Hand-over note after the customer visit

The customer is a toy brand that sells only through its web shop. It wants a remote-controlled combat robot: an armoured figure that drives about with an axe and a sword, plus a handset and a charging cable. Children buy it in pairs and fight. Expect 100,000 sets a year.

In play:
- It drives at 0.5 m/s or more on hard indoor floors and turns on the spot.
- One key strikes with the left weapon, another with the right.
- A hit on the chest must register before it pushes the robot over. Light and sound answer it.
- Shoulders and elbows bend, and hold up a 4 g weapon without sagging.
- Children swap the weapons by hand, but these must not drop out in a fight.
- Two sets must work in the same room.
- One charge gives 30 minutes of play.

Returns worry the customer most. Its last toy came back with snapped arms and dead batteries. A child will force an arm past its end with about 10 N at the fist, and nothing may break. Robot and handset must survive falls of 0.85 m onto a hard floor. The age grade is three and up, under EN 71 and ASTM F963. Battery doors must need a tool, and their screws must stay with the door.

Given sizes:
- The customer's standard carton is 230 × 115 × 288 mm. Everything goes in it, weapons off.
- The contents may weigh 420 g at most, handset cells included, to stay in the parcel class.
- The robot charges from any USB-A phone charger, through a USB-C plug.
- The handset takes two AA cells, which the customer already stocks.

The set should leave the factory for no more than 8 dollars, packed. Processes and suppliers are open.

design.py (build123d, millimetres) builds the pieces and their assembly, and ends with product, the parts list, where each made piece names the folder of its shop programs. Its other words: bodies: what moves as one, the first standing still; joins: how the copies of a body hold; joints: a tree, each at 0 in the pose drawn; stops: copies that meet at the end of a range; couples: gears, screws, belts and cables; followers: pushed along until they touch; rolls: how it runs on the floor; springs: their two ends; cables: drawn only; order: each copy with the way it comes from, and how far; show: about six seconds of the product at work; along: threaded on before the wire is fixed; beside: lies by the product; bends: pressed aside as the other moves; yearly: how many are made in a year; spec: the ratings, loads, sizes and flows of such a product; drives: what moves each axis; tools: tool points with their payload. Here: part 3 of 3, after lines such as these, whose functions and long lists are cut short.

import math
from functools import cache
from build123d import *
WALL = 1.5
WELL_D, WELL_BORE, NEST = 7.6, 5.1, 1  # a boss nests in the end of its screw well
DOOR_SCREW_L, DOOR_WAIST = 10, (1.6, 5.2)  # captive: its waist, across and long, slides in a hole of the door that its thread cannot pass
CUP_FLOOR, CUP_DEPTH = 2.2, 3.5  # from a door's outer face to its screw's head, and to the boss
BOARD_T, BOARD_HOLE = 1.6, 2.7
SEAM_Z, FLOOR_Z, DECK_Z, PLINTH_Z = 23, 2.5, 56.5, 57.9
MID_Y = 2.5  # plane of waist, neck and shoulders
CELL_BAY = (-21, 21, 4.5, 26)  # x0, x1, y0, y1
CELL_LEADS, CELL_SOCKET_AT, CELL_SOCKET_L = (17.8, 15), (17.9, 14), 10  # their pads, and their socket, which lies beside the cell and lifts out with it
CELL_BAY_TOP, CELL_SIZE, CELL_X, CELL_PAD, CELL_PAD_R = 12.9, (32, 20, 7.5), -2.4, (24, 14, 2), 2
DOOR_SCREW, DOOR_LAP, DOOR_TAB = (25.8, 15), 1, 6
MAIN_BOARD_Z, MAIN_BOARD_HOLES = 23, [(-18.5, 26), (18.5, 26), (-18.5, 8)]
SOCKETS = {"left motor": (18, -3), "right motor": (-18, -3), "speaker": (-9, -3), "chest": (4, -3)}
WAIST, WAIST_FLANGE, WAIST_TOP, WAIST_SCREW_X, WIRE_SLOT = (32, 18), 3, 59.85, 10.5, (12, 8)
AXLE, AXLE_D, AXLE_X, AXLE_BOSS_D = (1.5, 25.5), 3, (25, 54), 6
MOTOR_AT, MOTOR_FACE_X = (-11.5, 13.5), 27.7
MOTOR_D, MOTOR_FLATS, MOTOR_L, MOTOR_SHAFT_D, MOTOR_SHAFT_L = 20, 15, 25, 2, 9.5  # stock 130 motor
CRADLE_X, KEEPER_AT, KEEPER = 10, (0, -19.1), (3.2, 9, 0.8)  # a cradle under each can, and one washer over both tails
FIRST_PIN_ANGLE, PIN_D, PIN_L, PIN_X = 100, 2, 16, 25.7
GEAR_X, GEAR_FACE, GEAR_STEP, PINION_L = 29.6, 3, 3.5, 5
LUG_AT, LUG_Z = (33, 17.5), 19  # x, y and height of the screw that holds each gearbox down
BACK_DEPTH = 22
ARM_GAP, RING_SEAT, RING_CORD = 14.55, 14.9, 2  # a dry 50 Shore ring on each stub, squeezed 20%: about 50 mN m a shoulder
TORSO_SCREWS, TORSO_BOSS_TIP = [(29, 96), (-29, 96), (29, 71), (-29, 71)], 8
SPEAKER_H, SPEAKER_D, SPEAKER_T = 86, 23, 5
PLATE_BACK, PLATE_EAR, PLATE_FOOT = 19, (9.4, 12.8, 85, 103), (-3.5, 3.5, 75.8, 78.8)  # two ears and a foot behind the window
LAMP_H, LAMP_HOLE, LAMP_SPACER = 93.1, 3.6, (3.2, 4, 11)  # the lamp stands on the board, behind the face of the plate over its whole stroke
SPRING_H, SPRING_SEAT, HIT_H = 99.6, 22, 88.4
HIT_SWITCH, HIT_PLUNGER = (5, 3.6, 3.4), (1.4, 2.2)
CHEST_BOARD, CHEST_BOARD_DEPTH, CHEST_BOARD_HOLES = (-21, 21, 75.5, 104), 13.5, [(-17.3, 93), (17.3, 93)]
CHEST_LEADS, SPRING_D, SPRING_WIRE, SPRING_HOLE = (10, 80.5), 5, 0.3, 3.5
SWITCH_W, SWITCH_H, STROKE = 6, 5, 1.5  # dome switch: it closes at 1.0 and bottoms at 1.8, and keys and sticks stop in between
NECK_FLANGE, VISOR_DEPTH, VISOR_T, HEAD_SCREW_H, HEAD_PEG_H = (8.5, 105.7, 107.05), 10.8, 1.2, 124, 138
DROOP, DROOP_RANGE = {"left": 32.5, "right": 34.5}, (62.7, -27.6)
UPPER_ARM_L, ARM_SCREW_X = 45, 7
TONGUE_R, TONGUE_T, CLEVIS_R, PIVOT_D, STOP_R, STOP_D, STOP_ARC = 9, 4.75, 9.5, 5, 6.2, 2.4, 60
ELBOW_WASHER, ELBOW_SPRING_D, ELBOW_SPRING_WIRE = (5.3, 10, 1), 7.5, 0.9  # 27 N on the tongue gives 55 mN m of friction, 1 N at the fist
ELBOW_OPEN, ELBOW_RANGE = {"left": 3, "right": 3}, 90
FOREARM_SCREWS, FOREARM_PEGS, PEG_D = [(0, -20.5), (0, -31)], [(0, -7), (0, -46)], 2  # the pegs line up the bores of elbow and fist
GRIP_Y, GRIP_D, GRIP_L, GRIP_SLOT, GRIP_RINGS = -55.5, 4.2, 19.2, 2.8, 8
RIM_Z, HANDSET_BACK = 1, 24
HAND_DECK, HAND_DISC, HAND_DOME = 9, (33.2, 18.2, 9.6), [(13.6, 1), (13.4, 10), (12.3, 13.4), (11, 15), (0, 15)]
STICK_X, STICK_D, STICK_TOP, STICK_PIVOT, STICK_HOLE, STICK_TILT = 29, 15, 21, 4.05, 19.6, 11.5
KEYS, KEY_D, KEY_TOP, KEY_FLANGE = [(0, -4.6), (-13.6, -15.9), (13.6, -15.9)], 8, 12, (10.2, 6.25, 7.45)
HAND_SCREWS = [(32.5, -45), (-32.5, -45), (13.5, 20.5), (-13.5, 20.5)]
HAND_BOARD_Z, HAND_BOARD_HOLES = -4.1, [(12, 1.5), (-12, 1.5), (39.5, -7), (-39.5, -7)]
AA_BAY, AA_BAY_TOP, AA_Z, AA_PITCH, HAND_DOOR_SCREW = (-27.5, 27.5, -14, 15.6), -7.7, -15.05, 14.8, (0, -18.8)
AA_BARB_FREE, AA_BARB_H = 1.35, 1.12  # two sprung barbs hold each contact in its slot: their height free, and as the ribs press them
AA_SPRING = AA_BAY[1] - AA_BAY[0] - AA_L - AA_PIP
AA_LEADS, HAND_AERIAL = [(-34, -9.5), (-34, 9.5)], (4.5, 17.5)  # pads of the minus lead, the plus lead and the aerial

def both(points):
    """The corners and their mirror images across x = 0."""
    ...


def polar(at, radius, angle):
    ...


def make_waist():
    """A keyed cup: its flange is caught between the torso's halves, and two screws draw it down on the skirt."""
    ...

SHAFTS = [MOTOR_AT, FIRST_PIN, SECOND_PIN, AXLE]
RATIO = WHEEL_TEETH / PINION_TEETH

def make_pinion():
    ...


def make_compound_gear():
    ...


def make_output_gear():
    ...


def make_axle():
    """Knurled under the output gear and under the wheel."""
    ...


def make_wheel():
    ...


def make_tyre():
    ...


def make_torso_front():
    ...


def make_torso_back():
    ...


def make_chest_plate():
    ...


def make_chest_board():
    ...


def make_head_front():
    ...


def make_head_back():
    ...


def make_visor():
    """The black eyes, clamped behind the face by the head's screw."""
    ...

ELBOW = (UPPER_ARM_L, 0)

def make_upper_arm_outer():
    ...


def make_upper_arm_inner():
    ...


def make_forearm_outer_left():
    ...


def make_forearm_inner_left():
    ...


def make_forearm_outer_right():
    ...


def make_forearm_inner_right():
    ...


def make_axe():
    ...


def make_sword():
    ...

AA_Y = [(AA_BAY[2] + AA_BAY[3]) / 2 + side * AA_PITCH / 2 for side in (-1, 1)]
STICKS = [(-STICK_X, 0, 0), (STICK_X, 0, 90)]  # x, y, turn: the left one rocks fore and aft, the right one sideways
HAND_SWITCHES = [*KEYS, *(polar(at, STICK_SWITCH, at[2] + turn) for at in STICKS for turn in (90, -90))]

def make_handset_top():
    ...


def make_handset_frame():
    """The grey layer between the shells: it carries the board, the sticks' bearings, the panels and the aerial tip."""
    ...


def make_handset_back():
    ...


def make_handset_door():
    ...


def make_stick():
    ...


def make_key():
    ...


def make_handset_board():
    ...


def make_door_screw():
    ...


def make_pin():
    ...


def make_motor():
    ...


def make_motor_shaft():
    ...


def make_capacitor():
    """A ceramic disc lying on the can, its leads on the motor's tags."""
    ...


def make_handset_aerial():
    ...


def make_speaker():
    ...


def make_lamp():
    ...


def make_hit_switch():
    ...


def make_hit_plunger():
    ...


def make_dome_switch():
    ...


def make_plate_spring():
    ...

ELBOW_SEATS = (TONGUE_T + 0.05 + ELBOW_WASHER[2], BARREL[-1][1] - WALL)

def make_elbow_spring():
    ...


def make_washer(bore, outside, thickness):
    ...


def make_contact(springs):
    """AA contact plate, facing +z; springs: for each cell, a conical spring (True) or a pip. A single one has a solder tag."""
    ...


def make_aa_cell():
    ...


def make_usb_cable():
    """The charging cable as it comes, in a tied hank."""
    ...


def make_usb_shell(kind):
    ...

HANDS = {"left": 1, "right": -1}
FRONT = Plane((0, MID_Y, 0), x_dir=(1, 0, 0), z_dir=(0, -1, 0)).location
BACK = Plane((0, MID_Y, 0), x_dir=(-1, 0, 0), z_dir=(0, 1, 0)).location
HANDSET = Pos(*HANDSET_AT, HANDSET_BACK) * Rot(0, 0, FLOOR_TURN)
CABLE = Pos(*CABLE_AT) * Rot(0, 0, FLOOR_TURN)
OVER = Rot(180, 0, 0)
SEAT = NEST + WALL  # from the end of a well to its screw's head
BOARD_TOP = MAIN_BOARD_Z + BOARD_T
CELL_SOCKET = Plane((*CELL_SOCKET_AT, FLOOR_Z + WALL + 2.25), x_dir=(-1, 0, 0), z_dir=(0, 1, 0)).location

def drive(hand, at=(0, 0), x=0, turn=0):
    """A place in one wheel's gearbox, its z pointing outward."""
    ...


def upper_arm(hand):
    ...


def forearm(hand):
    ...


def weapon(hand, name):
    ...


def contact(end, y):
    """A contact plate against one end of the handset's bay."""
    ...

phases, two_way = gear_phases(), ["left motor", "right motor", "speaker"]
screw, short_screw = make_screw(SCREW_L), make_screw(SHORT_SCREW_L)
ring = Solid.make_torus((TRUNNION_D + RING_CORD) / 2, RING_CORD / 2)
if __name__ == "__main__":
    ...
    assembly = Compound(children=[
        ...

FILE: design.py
        *[Pos(*at, LUG_Z + WALL) * screw for at in both([LUG_AT])],  # Lug screw
        *[drive(hand, MOTOR_AT, MOTOR_FACE_X) * make_motor() for hand in HANDS],  # Motor
        *[drive(hand, MOTOR_AT, MOTOR_FACE_X) * make_motor_shaft() for hand in HANDS],  # Motor shaft
        Pos(*KEEPER_AT, MOTOR_AT[1] + MOTOR_FLATS / 2) * make_washer(*KEEPER),  # Motor keeper-1
        Pos(*KEEPER_AT, MOTOR_AT[1] + MOTOR_FLATS / 2 + KEEPER[2]) * screw,  # Keeper screw-1
        *[drive(hand, MOTOR_AT, MOTOR_FACE_X) * Pos(0, MOTOR_FLATS / 2 + 0.85, 2.2 - MOTOR_L) * make_capacitor() for hand in HANDS],  # Capacitor
        *[drive(hand, MOTOR_AT, GEAR_X, phases[0]) * make_pinion() for hand in HANDS],  # Pinion
        *[drive(hand, at, PIN_X) * make_pin() for hand in HANDS for at in SHAFTS[1:3]],  # Gear pin
        *[drive(hand, SHAFTS[k + 1], GEAR_X + k * GEAR_STEP, phases[k + 1]) * make_compound_gear() for hand in HANDS for k in (0, 1)],  # Compound gear
        *[drive(hand, AXLE, GEAR_X + 2 * GEAR_STEP, phases[3]) * make_output_gear() for hand in HANDS],  # Output gear
        *[drive(hand, AXLE, AXLE_X[0]) * make_axle() for hand in HANDS],  # Axle
        *[drive(hand, AXLE) * make_wheel() for hand in HANDS],  # Wheel
        *[drive(hand, AXLE) * make_tyre() for hand in HANDS],  # Tyre
        Pos(0, MID_Y, PLINTH_Z) * make_waist(),  # Waist-1
        *[Pos(x, MID_Y, PLINTH_Z - WALL) * OVER * screw for x in (WAIST_SCREW_X, -WAIST_SCREW_X)],  # Waist screw
        FRONT * make_torso_front(),  # Torso front-1
        BACK * make_torso_back(),  # Torso back-1
        *[BACK * Pos(*at, SEAT - NEST - TORSO_BOSS_TIP) * screw for at in TORSO_SCREWS],  # Torso screw
        BACK * Pos(0, SPEAKER_H, BACK_DEPTH - WALL - 0.8) * make_speaker(),  # Speaker-1
        FRONT * make_chest_plate(),  # Chest plate-1
        FRONT * Pos(0, LAMP_H, CHEST_BOARD_DEPTH) * make_washer(*LAMP_SPACER),  # Lamp spacer-1
        FRONT * Pos(0, LAMP_H, CHEST_BOARD_DEPTH + LAMP_SPACER[2]) * make_lamp(),  # Lamp-1
        FRONT * Pos(0, SPRING_H, CHEST_BOARD_DEPTH) * make_plate_spring(),  # Plate spring-1
        FRONT * Pos(0, 0, CHEST_BOARD_DEPTH - BOARD_T) * make_chest_board(),  # Chest board-1
        FRONT * Pos(0, HIT_H, CHEST_BOARD_DEPTH) * make_hit_switch(),  # Hit switch-1
        FRONT * Pos(0, HIT_H, CHEST_BOARD_DEPTH) * make_hit_plunger(),  # Hit plunger-1
        *[FRONT * Pos(*at, CHEST_BOARD_DEPTH - BOARD_T) * OVER * screw for at in CHEST_BOARD_HOLES],  # Chest screw
        FRONT * make_head_front(),  # Head front-1
        BACK * make_head_back(),  # Head back-1
        FRONT * make_visor(),  # Visor-1
        BACK * Pos(0, HEAD_SCREW_H, WALL - VISOR_DEPTH) * screw,  # Head screw-1
        *[upper_arm(hand) * make_upper_arm_outer() for hand in HANDS],  # Upper arm outer
        *[upper_arm(hand) * make_upper_arm_inner() for hand in HANDS],  # Upper arm inner
        *[upper_arm(hand) * Pos(ARM_SCREW_X, 0, -SEAT) * OVER * screw for hand in HANDS],  # Arm screw
        *[upper_arm(hand) * Pos(*ELBOW, -TONGUE_T - 0.05 - SEAT) * OVER * screw for hand in HANDS],  # Elbow screw
        *[upper_arm(hand) * Pos(*ELBOW, TONGUE_T + 0.05) * make_washer(*ELBOW_WASHER) for hand in HANDS],  # Elbow washer
        *[upper_arm(hand) * Pos(*ELBOW, ELBOW_SEATS[0]) * make_elbow_spring() for hand in HANDS],  # Elbow spring
        *[upper_arm(hand) * Pos(0, side * (RING_SEAT - 0.4 * RING_CORD), 0) * Rot(90, 0, 0) * ring for hand in HANDS for side in (1, -1)],  # Friction ring
        forearm("left") * make_forearm_outer_left(),  # Forearm outer left-1
        forearm("left") * make_forearm_inner_left(),  # Forearm inner left-1
        forearm("right") * make_forearm_outer_right(),  # Forearm outer right-1
        forearm("right") * make_forearm_inner_right(),  # Forearm inner right-1
        *[forearm(hand) * Pos(*at, -SEAT) * OVER * screw for hand in HANDS for at in FOREARM_SCREWS],  # Forearm screw
        weapon("left", "sword") * make_sword(),  # Sword-1
        weapon("right", "axe") * make_axe(),  # Axe-1
        HANDSET * make_handset_top(),  # Handset top-1
        HANDSET * make_handset_frame(),  # Handset frame-1
        HANDSET * make_handset_back(),  # Handset back-1
        HANDSET * Pos(0, 0, -HANDSET_BACK) * make_handset_door(),  # Handset door-1
        HANDSET * Pos(*HAND_DOOR_SCREW, CUP_FLOOR - HANDSET_BACK) * OVER * make_door_screw(),  # Door screw-2
        *[HANDSET * Pos(*at, -RIM_Z - SEAT) * OVER * screw for at in HAND_SCREWS],  # Handset screw
        HANDSET * Pos(0, 0, HAND_BOARD_Z) * make_handset_board(),  # Handset board-1
        HANDSET * make_handset_aerial(),  # Handset aerial-1
        *[HANDSET * Pos(*at, HAND_BOARD_Z) * OVER * screw for at in HAND_BOARD_HOLES],  # Frame screw
        *[HANDSET * Pos(*at, HAND_BOARD_Z + BOARD_T) * make_dome_switch() for at in KEYS],  # Key switch
        *[HANDSET * Pos(*at, HAND_BOARD_Z + BOARD_T) * make_dome_switch() for at in HAND_SWITCHES[len(KEYS):]],  # Stick switch
        *[HANDSET * Pos(x, y, STICK_PIVOT) * Rot(0, 0, turn) * make_stick() for x, y, turn in STICKS],  # Stick
        *[HANDSET * Pos(*at) * make_key() for at in KEYS],  # Key
        contact(-1, AA_Y[0]) * make_contact((True,)),  # Minus contact-1
        contact(-1, AA_Y[1]) * make_contact((False,)),  # Plus contact-1
        contact(1, sum(AA_Y) / 2) * make_contact((True, False)),  # Bridge contact-1
        *[contact(end, y) * Pos(0, 0, AA_SPRING) * make_aa_cell() for end, y in zip((-1, 1), AA_Y)],  # AA cell
        CABLE * make_usb_cable(),  # USB cable-1
        CABLE * make_usb_shell("A"),  # USB-A shell-1
        CABLE * make_usb_shell("C"),  # USB-C shell-1
    ])


WHITE, BLACK, GREY = "#eeeaec plastic", "#1c1c1e plastic", "#77777b plastic"


def made(material, finish, *names):
    return {name: {"folder": name.lower().replace(" ", "_"), "material": material, "finish": finish} for name in names}


def bought(what, *names, **facts):
    return {name: {"bought": what, **facts} for name in names}


BARBS = f"two sprung barbs, {AA_BARB_FREE} mm high when free"
MOTOR = "130-size brushed DC motor 3.7 V, 9000 rpm at 0.87 mN m and 0.4 A, stall 3.5 mN m at 1.3 A, knurled shaft"
HIT_SENSOR = "detector switch 5 x 3.6 x 3.4, 5 V 10 mA, sprung plunger, closes at 0.3 mm and 0.25 N, 2 mm travel"
DOME = "silicone dome tact switch 6 x 6 x 5, closes at 1.0 mm and {} N, 0.8 mm overtravel"
CHARGING_CABLE = "USB-A to USB-C charging cable 0.5 m, 5 V 2 A"
pieces = {
    **made("ABS", WHITE, "Chassis", "Skirt", "Cell door", "Waist", "Torso front", "Torso back", "Head front", "Head back", "Upper arm outer", "Upper arm inner",
           "Forearm outer left", "Forearm inner left", "Forearm outer right", "Forearm inner right"),
    **made("ABS", BLACK, "Chest plate", "Visor", "Motor plate left", "Motor plate right", "Gear cover left", "Gear cover right", "Handset top", "Handset back", "Handset door"),
    **made("ABS", GREY, "Wheel", "Handset frame"),
    **made("PA6", GREY, "Sword", "Axe"),
    **made("ABS", "#9a9a9e plastic", "Stick", "Key"),
    **made("acetal (POM)", "#f4f1e6 plastic", "Pinion", "Compound gear", "Output gear"),
    **made("TPE", "black rubber", "Tyre"),
    **made("foam", "black foam", "Cell pad"),
    **made("cold-heading steel C10C", "nickel", "Axle"),
    **made("stainless steel 304", "stainless steel", "Plate spring", "Elbow spring"),
    **made("FR4", "green", "Main board", "Chest board", "Handset board"),
    **bought("TAPPING 2.3x8", "Base screw", "Lug screw", "Waist screw", "Torso screw", "Chest screw", "Head screw", "Arm screw", "Elbow screw", "Forearm screw", "Handset screw",
             "Board screw", "Frame screw", "Keeper screw"),
    **bought("captive thread-forming pan-head screw 2.3 x 10 with a waisted shank", "Door screw", finish="zinc steel", material="steel", grams=0.4,
             threads=[{"male": True, "d": 2.3, "pitch": -1, "from": [0, 0, -DOOR_WAIST[1]], "to": [0, 0, -DOOR_SCREW_L]}]),
    **bought("TAPPING 2.3x6", "Gearbox screw"),
    **bought("ISO2338 2x16", "Gear pin"),
    **bought("ISO7089 M5", "Elbow washer"),
    **bought("wide washer ISO 7093, 3.2 x 9 x 0.8", "Motor keeper", finish="zinc steel", material="steel", grams=0.35),
    **bought("2.4 GHz wire aerial, 31 mm", "Aerial", "Handset aerial", finish="white plastic", material="copper", grams=0.05),
    **bought("ORING 6x2", "Friction ring", finish="white rubber"),  # fitted without grease
    **bought("red 3 mm LED, 20 mA, with long leads", "Lamp", finish="#b01018 plastic", material="epoxy", grams=0.15),
    **bought("nylon LED spacer 4 x 11", "Lamp spacer", finish=BLACK, material="PA6", grams=0.06),
    **bought(HIT_SENSOR, "Hit switch", finish=BLACK, material="PA6", grams=0.1),
    **bought(HIT_SENSOR, "Hit plunger", finish=WHITE, material="acetal (POM)", grams=0.01),
    **bought("CELL AA", "AA cell"),
    **bought(MOTOR, "Motor", finish="zinc steel", material="steel", grams=16),
    **bought(MOTOR, "Motor shaft", finish="steel", material="steel", grams=0.8),
    **bought("ceramic disc capacitor 100 nF 50 V", "Capacitor", finish="#d9822b plastic", material="ceramic", grams=0.2),
    **bought("lithium polymer cell 752030, 3.7 V 400 mAh 10 C, with its own protection circuit and thermistor cut-out", "Cell", finish="aluminium", grams=9),
    **bought("speaker 23 mm, 8 ohm 0.5 W", "Speaker", finish="zinc steel", material="steel", grams=4),
    **bought(DOME.format(1.2), "Key switch", finish="#b9b9b4 rubber", material="silicone", grams=0.15),
    **bought(DOME.format(3.5), "Stick switch", finish="#b9b9b4 rubber", material="silicone", grams=0.15),
    **bought("JST PH 2-way in-line socket, 2 A, on 70 mm leads", "Cell socket", finish="#f2efe4 plastic", material="PA6", grams=0.3),
    **bought("JST PH 2-way header, 2 A", "Socket", finish="#f2efe4 plastic", material="PA6", grams=0.1),
    **bought("JST PH 2-way crimp plug, 2 A", "Plug", finish="#f2efe4 plastic", material="PA6", grams=0.1),
    **bought("JST PH 4-way header, 2 A", "Chest socket", finish="#f2efe4 plastic", material="PA6", grams=0.2),
    **bought("JST PH 4-way crimp plug, 2 A", "Chest plug", finish="#f2efe4 plastic", material="PA6", grams=0.2),
    **bought(f"AA battery contact with conical spring, 8 mm free, solder tag and {BARBS}", "Minus contact", finish="nickel", material="spring steel", grams=0.6),
    **bought(f"AA battery contact with pip, solder tag and {BARBS}", "Plus contact", finish="nickel", material="spring steel", grams=0.4),
    **bought(f"AA battery dual contact with conical spring, 8 mm free, pip and {BARBS}", "Bridge contact", finish="nickel", material="spring steel", grams=1),
    **bought(CHARGING_CABLE, "USB cable", finish=BLACK, material="PVC", grams=13),
    **bought(CHARGING_CABLE, "USB-A shell", finish="nickel", material="steel", grams=1),
    **bought(CHARGING_CABLE, "USB-C shell", finish="nickel", material="steel", grams=0.3),
}

UP, DOWN, AFT, FORE = [0, 0, 1], [0, 0, -1], [0, 1, 0], [0, -1, 0]


def spot(place, *at):
    return [round(v, 3) for v in (place * Pos(*at)).position]


def heading(place, *way):
    return [round(v, 5) for v in (place * Pos(*way)).position - place.position]


def copies(name, count, first=1):
    return [f"{name}-{k}" for k in range(first, first + count)]


def put(names, way=None, travel=20, **how):
    return {"put": names if isinstance(names, list) else [names], **({"from": way, "travel": travel} if way else {}), **how}


def group(name, *steps):
    return {"group": name, "steps": list(steps)}


def hinge(name, on, moves, at, axis, **more):
    return {"name": name, "type": "hinge", "on": on, "moves": moves, "at": at, "axis": axis, **more}


def wire(colour, d, *way):
    """way: (point, direction) on the base, or (point, direction, body)."""
    return {"d": d, "finish": f"{colour} plastic", "through": [[step[2] if len(step) > 2 else "base", list(step[0]), list(step[1])] for step in way]}


DOMES = [*copies("Key switch", 3), *copies("Stick switch", 4)]
bodies = {"base": ["Chassis-1"], "chest plate": ["Chest plate-1"], "plunger": ["Hit plunger-1"]}
joints = [{"name": "hit", "type": "slide", "on": "base", "moves": "chest plate", "at": spot(FRONT, 0, LAMP_H, PLATE_BACK), "axis": AFT, "range": [0, STROKE]},
          {"name": "hit switch", "type": "slide", "on": "base", "moves": "plunger", "at": spot(FRONT, 0, HIT_H, CHEST_BOARD_DEPTH + HIT_SWITCH[2]), "axis": AFT, "range": [0, 2]}]
followers = [{"joint": "hit switch", "between": ["Hit plunger-1", "Chest plate-1"], "toward": -1}]
stops = [{"joint": "hit", "at": 0, "between": ["Chest plate-1", "Torso front-1"]}, {"joint": "hit", "at": STROKE, "between": ["Chest plate-1", "Chest board-1"]}]
joins = [["Lamp-1", "Chest board-1", "solder"], ["Speaker-1", "Torso back-1", "glue"], ["Hit switch-1", "Chest board-1", "solder"], ["Cell pad-1", "Chassis-1", "glue"],
         ["Chest socket-1", "Main board-1", "solder"], ["Chest plug-1", "Chest socket-1", "press"], ["Aerial-1", "Main board-1", "solder"], ["Handset aerial-1", "Handset board-1", "solder"],
         *([name, "Main board-1", "solder"] for name in copies("Socket", 3)), *([f"Plug-{k}", f"Socket-{k}", "press"] for k in range(1, 4)), ["Plug-4", "Cell socket-1", "press"],
         *([name, "Handset board-1", "solder"] for name in DOMES), *([f"{kind} contact-1", "Handset back-1", "press"] for kind in ("Minus", "Plus", "Bridge"))]
bends, couples, drives, tools, limb_steps, cables = [], [], [], [], [], []

# Supply and signals.
# Robot, cell rail 3.7 V, 0.9 A running, 2 A for an instant: cell, its plug and the in-line socket in the bay, 1.25 A resettable fuse, and a MOSFET that the
# slide switch turns on (the only stop; it cuts both drives).
#   Each motor, 0.3 A running: a MOSFET bridge, a resettable fuse, a plug and a pair of 26 AWG leads of its own. Stalled it draws 1.0 A, and the fuse, which
#   trips at 0.75 A, opens in seconds. The controller ramps each motor over 0.3 s: 2 m/s2, where the robot tips at 4.5.
#   Speaker, 0.25 A: a voice chip with 170 s of music and battle sounds, a transistor and the speaker plug.
#   Chest lamp, 6 mA, ahead of the MOSFET: the controller or the charger lights it, through the chest plug and two 30 AWG leads.
# Robot, 3.3 V rail, 30 mA: a regulator feeds radio and controller, and through the chest plug's other two leads the hit switch.
# USB rail 5 V: the charger gives the cell 250 mA and lights the chest lamp until it is full; a diode holds the MOSFET off, so the cell charges with no load.
# Handset, 3 V, 20 mA: two AA cells in series, the minus and the plus contact, two leads, and the handset board with its 0.2 A resettable fuse.
# Each controller takes its firmware at a test pad; the firmware is not part of this design
PLUG_TOP = BOARD_TOP + 8
for n, (hand, side) in enumerate(HANDS.items(), 1):
    out, inward = [side, 0, 0], [-side, 0, 0]
    first, second = copies("Compound gear", 2, 2 * n - 1)
    train = {"rotor": [f"Pinion-{n}", f"Motor shaft-{n}"], "first gear": [first], "second gear": [second], "wheel": [f"Output gear-{n}", f"Axle-{n}", f"Wheel-{n}", f"Tyre-{n}"]}
    names = [f"{hand} {name}" for name in train]
    for name, members, at in zip(names, train.values(), SHAFTS):
        bodies[name] = members
        joints.append(hinge(name, "base", name, [side * (GEAR_X + GEAR_STEP), *at], [1, 0, 0]))
    couples += [{"follows": a, "drive": b, "ratio": -RATIO, "between": [bodies[a][0], bodies[b][0]]} for a, b in zip(names[2::-1], names[:0:-1])]
    # 39.3 : 1 at 73% efficiency; rated at the 0.35 A that the motor's fuse holds, peak at 1.0 A
    drives.append({"joint": f"{hand} wheel", "by": [f"Motor-{n}", f"Motor shaft-{n}"], "rated": 0.021, "peak": 0.075, "speed": 1370})
    pins, plate = copies("Gear pin", 2, 2 * n - 1), f"Motor plate {hand}-1"
    joins += [[f"Pinion-{n}", f"Motor shaft-{n}", "press"], [f"Output gear-{n}", f"Axle-{n}", "press"], [f"Wheel-{n}", f"Axle-{n}", "press"], [f"Tyre-{n}", f"Wheel-{n}", "press"],
              [f"Capacitor-{n}", f"Motor-{n}", "solder"], *([pin, plate, "press"] for pin in pins)]
    x, y = SOCKETS[f"{hand} motor"]
    for colour, k in (("red", 1), ("black", -1)):
        tag = (side * (MOTOR_FACE_X - MOTOR_L + 2), MOTOR_AT[0] + 3 * k, MOTOR_AT[1] + MOTOR_FLATS / 2 + 1.8)
        cables.append(wire(colour, 1.1, ((x - side * k, y, PLUG_TOP), UP), (((x + tag[0]) / 2, (y + tag[1]) / 2, PLUG_TOP + 8), (tag[0] - x, tag[1] - y, 0)), ((*tag[:2], PLUG_TOP - 2), DOWN), (tag, DOWN)))

    arm, fore, arms = upper_arm(hand), forearm(hand), {"left": "Sword-1", "right": "Axe-1"}[hand]
    outer, inner, rings = f"Upper arm outer-{n}", f"Upper arm inner-{n}", copies("Friction ring", 2, 2 * n - 1)
    fore_outer, fore_inner, fore_screws = f"Forearm outer {hand}-1", f"Forearm inner {hand}-1", copies("Forearm screw", 2, 2 * n - 1)
    bodies[f"{hand} upper arm"] = [outer, inner, f"Arm screw-{n}", f"Elbow screw-{n}", f"Elbow washer-{n}", f"Elbow spring-{n}", *rings]
    bodies[f"{hand} forearm"] = [fore_outer, fore_inner, *fore_screws, arms]
    swing, bend = [DROOP[hand] - end for end in DROOP_RANGE], [-ELBOW_OPEN[hand], ELBOW_RANGE - ELBOW_OPEN[hand]]
    joints += [hinge(f"{hand} shoulder", "base", f"{hand} upper arm", spot(arm, 0, 0, 0), [0, -side, 0], range=swing, holds_by=[rings[0], "Torso back-1" if side > 0 else "Torso front-1"]),
               hinge(f"{hand} elbow", f"{hand} upper arm", f"{hand} forearm", spot(fore, 0, 0, 0), heading(fore, 0, 0, side), range=bend, holds_by=[f"Elbow washer-{n}", fore_outer])]
    stops += [{"joint": f"{hand} shoulder", "at": at, "between": [shell, "Torso front-1"]} for at, shell in zip(swing, (inner, outer))]
    stops += [{"joint": f"{hand} elbow", "at": at, "between": [fore_inner, inner]} for at in bend]
    joins.append([arms, fore_outer, "snap"])
    tools.append({"on": fore_outer, "at": spot(fore, 0, GRIP_Y, 0), "payload_kg": 0.004})  # one weapon

    below = heading(arm, 0, 0, -1)
    limb_steps += [
        group(f"{hand} tyred wheel", put(f"Wheel-{n}"), put(f"Tyre-{n}", inward)),
        group(f"{hand} axle", put(f"Axle-{n}"), put(f"Output gear-{n}", inward)),
        group(f"{hand} gearbox", put(plate), put(pins, out), put([f"Motor-{n}", f"Motor shaft-{n}"], inward), put(f"Capacitor-{n}", UP, 8), put(f"Pinion-{n}", out), put(first, out),
              put(second, out), put(f"@{hand} axle", out), put(f"Gear cover {hand}-1", out, 30), put(copies("Gearbox screw", 3, 3 * n - 2), out), put(f"@{hand} tyred wheel", out)),
        group(f"{hand} fist", put(fore_outer), put(fore_inner, below), put(fore_screws, below)),
        # spring, washer and forearm are threaded on the outer half's post, and the elbow screw draws the spring down
        group(f"{hand} arm", put(outer), put(f"Elbow spring-{n}", below, 25), put(f"Elbow washer-{n}", below), put(f"@{hand} fist", below),
              put(inner, below), put([f"Arm screw-{n}", f"Elbow screw-{n}"], below),
              put(rings[0], heading(arm, 0, 1, 0), 10), put(rings[1], heading(arm, 0, -1, 0), 10))]


def service_loop(x):
    """50 mm of slack under the deck, so that the upper body lifts off with its plugs in."""
    return [((x, 6, PLUG_TOP + 5), AFT), ((x, 26, PLUG_TOP + 9.5), UP), ((0.6 * x, 12, PLUG_TOP + 14), FORE)]


# through the waist: speaker and chest leads; in the base: the cell's, and the board's with 45 mm of slack that pulls down through the roof of the bay
for k, colour in enumerate(("red", "black", "yellow", "white")):
    x, y = SOCKETS["chest"]
    across = 2 * k - 3
    pad = spot(FRONT, CHEST_LEADS[0] + across, CHEST_LEADS[1], CHEST_BOARD_DEPTH - BOARD_T)
    cables.append(wire(colour, 0.8, ((x + across, y, PLUG_TOP), UP), *service_loop(x + across), ((0.7 * across, MID_Y - 1.5, DECK_Z - 3), UP), ((0.7 * across, MID_Y - 1.5, WAIST_TOP + 7), UP), (pad, FORE)))
for colour, k in (("red", 1), ("black", -1)):
    x, y = SOCKETS["speaker"]
    tag = spot(BACK, -2 * k, SPEAKER_H - 8.5, BACK_DEPTH - WALL - 3.5)
    cables.append(wire(colour, 0.8, ((x + k, y, PLUG_TOP), UP), *service_loop(x + k + 2), ((k, MID_Y + 1.5, DECK_Z - 3), UP), ((k, MID_Y + 1.5, WAIST_TOP + 4), UP), (tag, AFT)))
    (x, y, z), end = spot(CELL_SOCKET, k, 0, 8), CELL_X + CELL_SIZE[0] / 2
    cables.append(wire(colour, 1.1, ((end, y - 14 + 0.6 * k, z + 4.2), (1, 0, 0)), ((x, y - 8, z + 5), AFT), ((x, y + 3, z + 2.5), DOWN), ((x, y, z), FORE)))
    y, loft = y - 2 - CELL_SOCKET_L, CELL_BAY_TOP + 5 + k
    cables.append(wire(colour, 1.1, ((x, y, z), FORE), ((x, y - 3.5, z + 4), UP), ((x, y - 3.5, CELL_BAY_TOP + 1), UP), ((10, y - 3, loft), (-1, 0, 0)), ((-2, y + 2, loft), AFT),
                       ((10, CELL_LEADS[1] + k, loft), (1, 0, 0)), ((CELL_LEADS[0], CELL_LEADS[1] + k, MAIN_BOARD_Z), UP)))
    y = AA_Y[k > 0]
    cables.append(wire(colour, 0.8, (spot(HANDSET, AA_BAY[0], y, AA_BAY_TOP + 2.1), heading(HANDSET, -1, 0, 0)),
                       (spot(HANDSET, -44 - k, -12, -8.5), heading(HANDSET, 0, -1, 0)), (spot(HANDSET, -41, -32 - 2 * k, -8.5), heading(HANDSET, 1, 0, 0)),  # slack, laid in the grip
                       (spot(HANDSET, -35 - k, -18, -8.5), heading(HANDSET, 0, 1, 0)), (spot(HANDSET, *AA_LEADS[k > 0], HAND_BOARD_Z), UP)))

for n, (x, y, turn) in enumerate(STICKS, 1):
    name = ("drive stick", "steer stick")[n - 1]
    bodies[name] = [f"Stick-{n}"]
    joints.append(hinge(name, "base", name, spot(HANDSET, x, y, STICK_PIVOT), heading(HANDSET, *polar((0, 0), 1, turn), 0), range=[-STICK_TILT, STICK_TILT]))
    stops += [{"joint": name, "at": end, "between": [f"Stick-{n}", "Handset top-1"]} for end in (-STICK_TILT, STICK_TILT)]
    bends += [[switch, f"Stick-{n}"] for switch in copies("Stick switch", 2, 2 * n - 1)]

# a fist key runs that side's wheel forward and back, which swings the whole robot and sweeps that hand's weapon round
for n, (name, at) in enumerate(zip(("demo key", "left fist key", "right fist key"), KEYS), 1):
    bodies[name] = [f"Key-{n}"]
    joints.append({"name": name, "type": "slide", "on": "base", "moves": name, "at": spot(HANDSET, *at, HAND_DECK), "axis": DOWN, "range": [0, STROKE]})
    stops += [{"joint": name, "at": end, "between": [f"Key-{n}", shell]} for end, shell in ((0, "Handset top-1"), (STROKE, "Handset frame-1"))]
    bends.append([f"Key switch-{n}", f"Key-{n}"])

CHARGING_PARTS = ["USB cable-1", "USB-A shell-1", "USB-C shell-1"]
order = [
    *limb_steps,
    group("head", put("Head front-1"), put("Visor-1", AFT), put("Head back-1", AFT, 30), put("Head screw-1", AFT, 35)),
    group("target", put("Chest plate-1"), put("Plate spring-1", AFT)),
    group("hit board", put("Chest board-1"), put(["Hit switch-1", "Hit plunger-1"], FORE), put("Lamp spacer-1", FORE), put("Lamp-1", FORE)),
    group("back", put("Torso back-1"), put("Speaker-1", FORE, 35)),
    group("upper body", put("Torso front-1"), put("@target", AFT, 40), put("@hit board", AFT, 25), put(copies("Chest screw", 2), AFT), put("@head", AFT, 30), put("Waist-1", AFT),
          put("@left arm", AFT, 70), put("@right arm", AFT, 70), put("@back", AFT, 40), put(copies("Torso screw", 4), AFT, 40), put("Skirt-1", DOWN), put(copies("Waist screw", 2), DOWN, 45)),
    group("controller", put("Main board-1"), put([*copies("Socket", 3), "Chest socket-1", "Aerial-1"], UP)),
    group("cell plug", put("Cell socket-1"), put("Plug-4", AFT)),
    group("key board", put("Handset board-1"), put(DOMES, UP), put("Handset aerial-1", DOWN)),
    group("cell holder", put("Handset back-1"), put(["Minus contact-1", "Plus contact-1", "Bridge contact-1"], DOWN)),
    group("handset", put("Handset frame-1"), put("@key board", DOWN), put(copies("Frame screw", 4), DOWN), put([*copies("Stick", 2), *copies("Key", 3)], UP), put("Handset top-1", UP, 30),
          put("@cell holder", DOWN), put(copies("Handset screw", 4), DOWN, 30), put(copies("AA cell", 2), DOWN),
          put("Handset door-1", heading(HANDSET, 0, -0.94, -0.34), 20, turn={"at": spot(HANDSET, 0, AA_BAY[3] + DOOR_LAP, WALL - HANDSET_BACK), "axis": heading(HANDSET, 1, 0, 0), "angle": 12}),
          put("Door screw-2", DOWN)),
    put("Chassis-1"), put("@left gearbox", UP, 40), put("@right gearbox", UP, 40), put(copies("Lug screw", 2), UP, 30), put("Motor keeper-1", UP), put("Keeper screw-1", UP),
    put("@controller", UP), put(copies("Board screw", 3), UP), put([*copies("Plug", 3), "Chest plug-1"], UP),
    # speaker and chest plug hang on the upper body's leads, and go in while it is held over the chassis
    put("@upper body", UP, 40), put(copies("Base screw", 4), DOWN, 45),
    # the cell's socket was fed down through the roof as the board went in; the cell is plugged in outside the bay, and the pair is tucked in beside it
    put("Cell pad-1", DOWN), put("@cell plug", DOWN), put("Cell-1", DOWN),
    put("Cell door-1", path=[[2.1, 0, -0.55], [0, 0, -20]], turn={"at": [CELL_BAY[0] - DOOR_LAP, 0, FLOOR_Z + WALL], "axis": AFT, "angle": 12}), put("Door screw-1", DOWN),
    put("Sword-1", heading(forearm("left"), 0, 0, 1), 30), put("Axe-1", heading(forearm("right"), 0, 0, 1), 30),
    put("@handset", UP), put(CHARGING_PARTS, UP),
]

product = {
    "name": "Brave Playmate remote-controlled combat robot",
    "yearly": 100000,
    "pieces": pieces, "bodies": bodies, "joins": joins, "joints": joints, "stops": stops, "couples": couples, "followers": followers, "drives": drives, "tools": tools, "bends": bends,
    "springs": [{"copy": "Plate spring-1", "from": ["base", spot(FRONT, 0, SPRING_H, CHEST_BOARD_DEPTH)], "to": ["chest plate", spot(FRONT, 0, SPRING_H, SPRING_SEAT)]}],
    "rolls": {"along": FORE, "wheels": [["left wheel", "Tyre-1"], ["right wheel", "Tyre-2"]]},
    "beside": ["Handset back-1", *CHARGING_PARTS],
    "cables": cables, "order": order,
    "show": [{"move": {"left shoulder": 30, "right shoulder": 30, "left elbow": 50, "right elbow": 50}, "seconds": 1.3},
             {"move": {"drive stick": STICK_TILT, "steer stick": STICK_TILT, "roll": 50}, "seconds": 1.2},
             {"move": {"drive stick": 0, "steer stick": 0, "left fist key": STROKE, "roll": 80}, "seconds": 0.4},
             {"move": {"left fist key": 0, "roll": 50}, "seconds": 0.5},
             {"move": {"right fist key": STROKE, "roll": 80}, "seconds": 0.4},
             {"move": {"right fist key": 0, "roll": 50}, "seconds": 0.5},
             {"move": {"hit": STROKE}, "light": True, "seconds": 0.6},
             {"move": {"hit": 0, "drive stick": -STICK_TILT, "roll": 0}, "seconds": 1.2}],
    "spec": {"grams": 376, "volts": 3.7, "run_hours": 0.5},
}
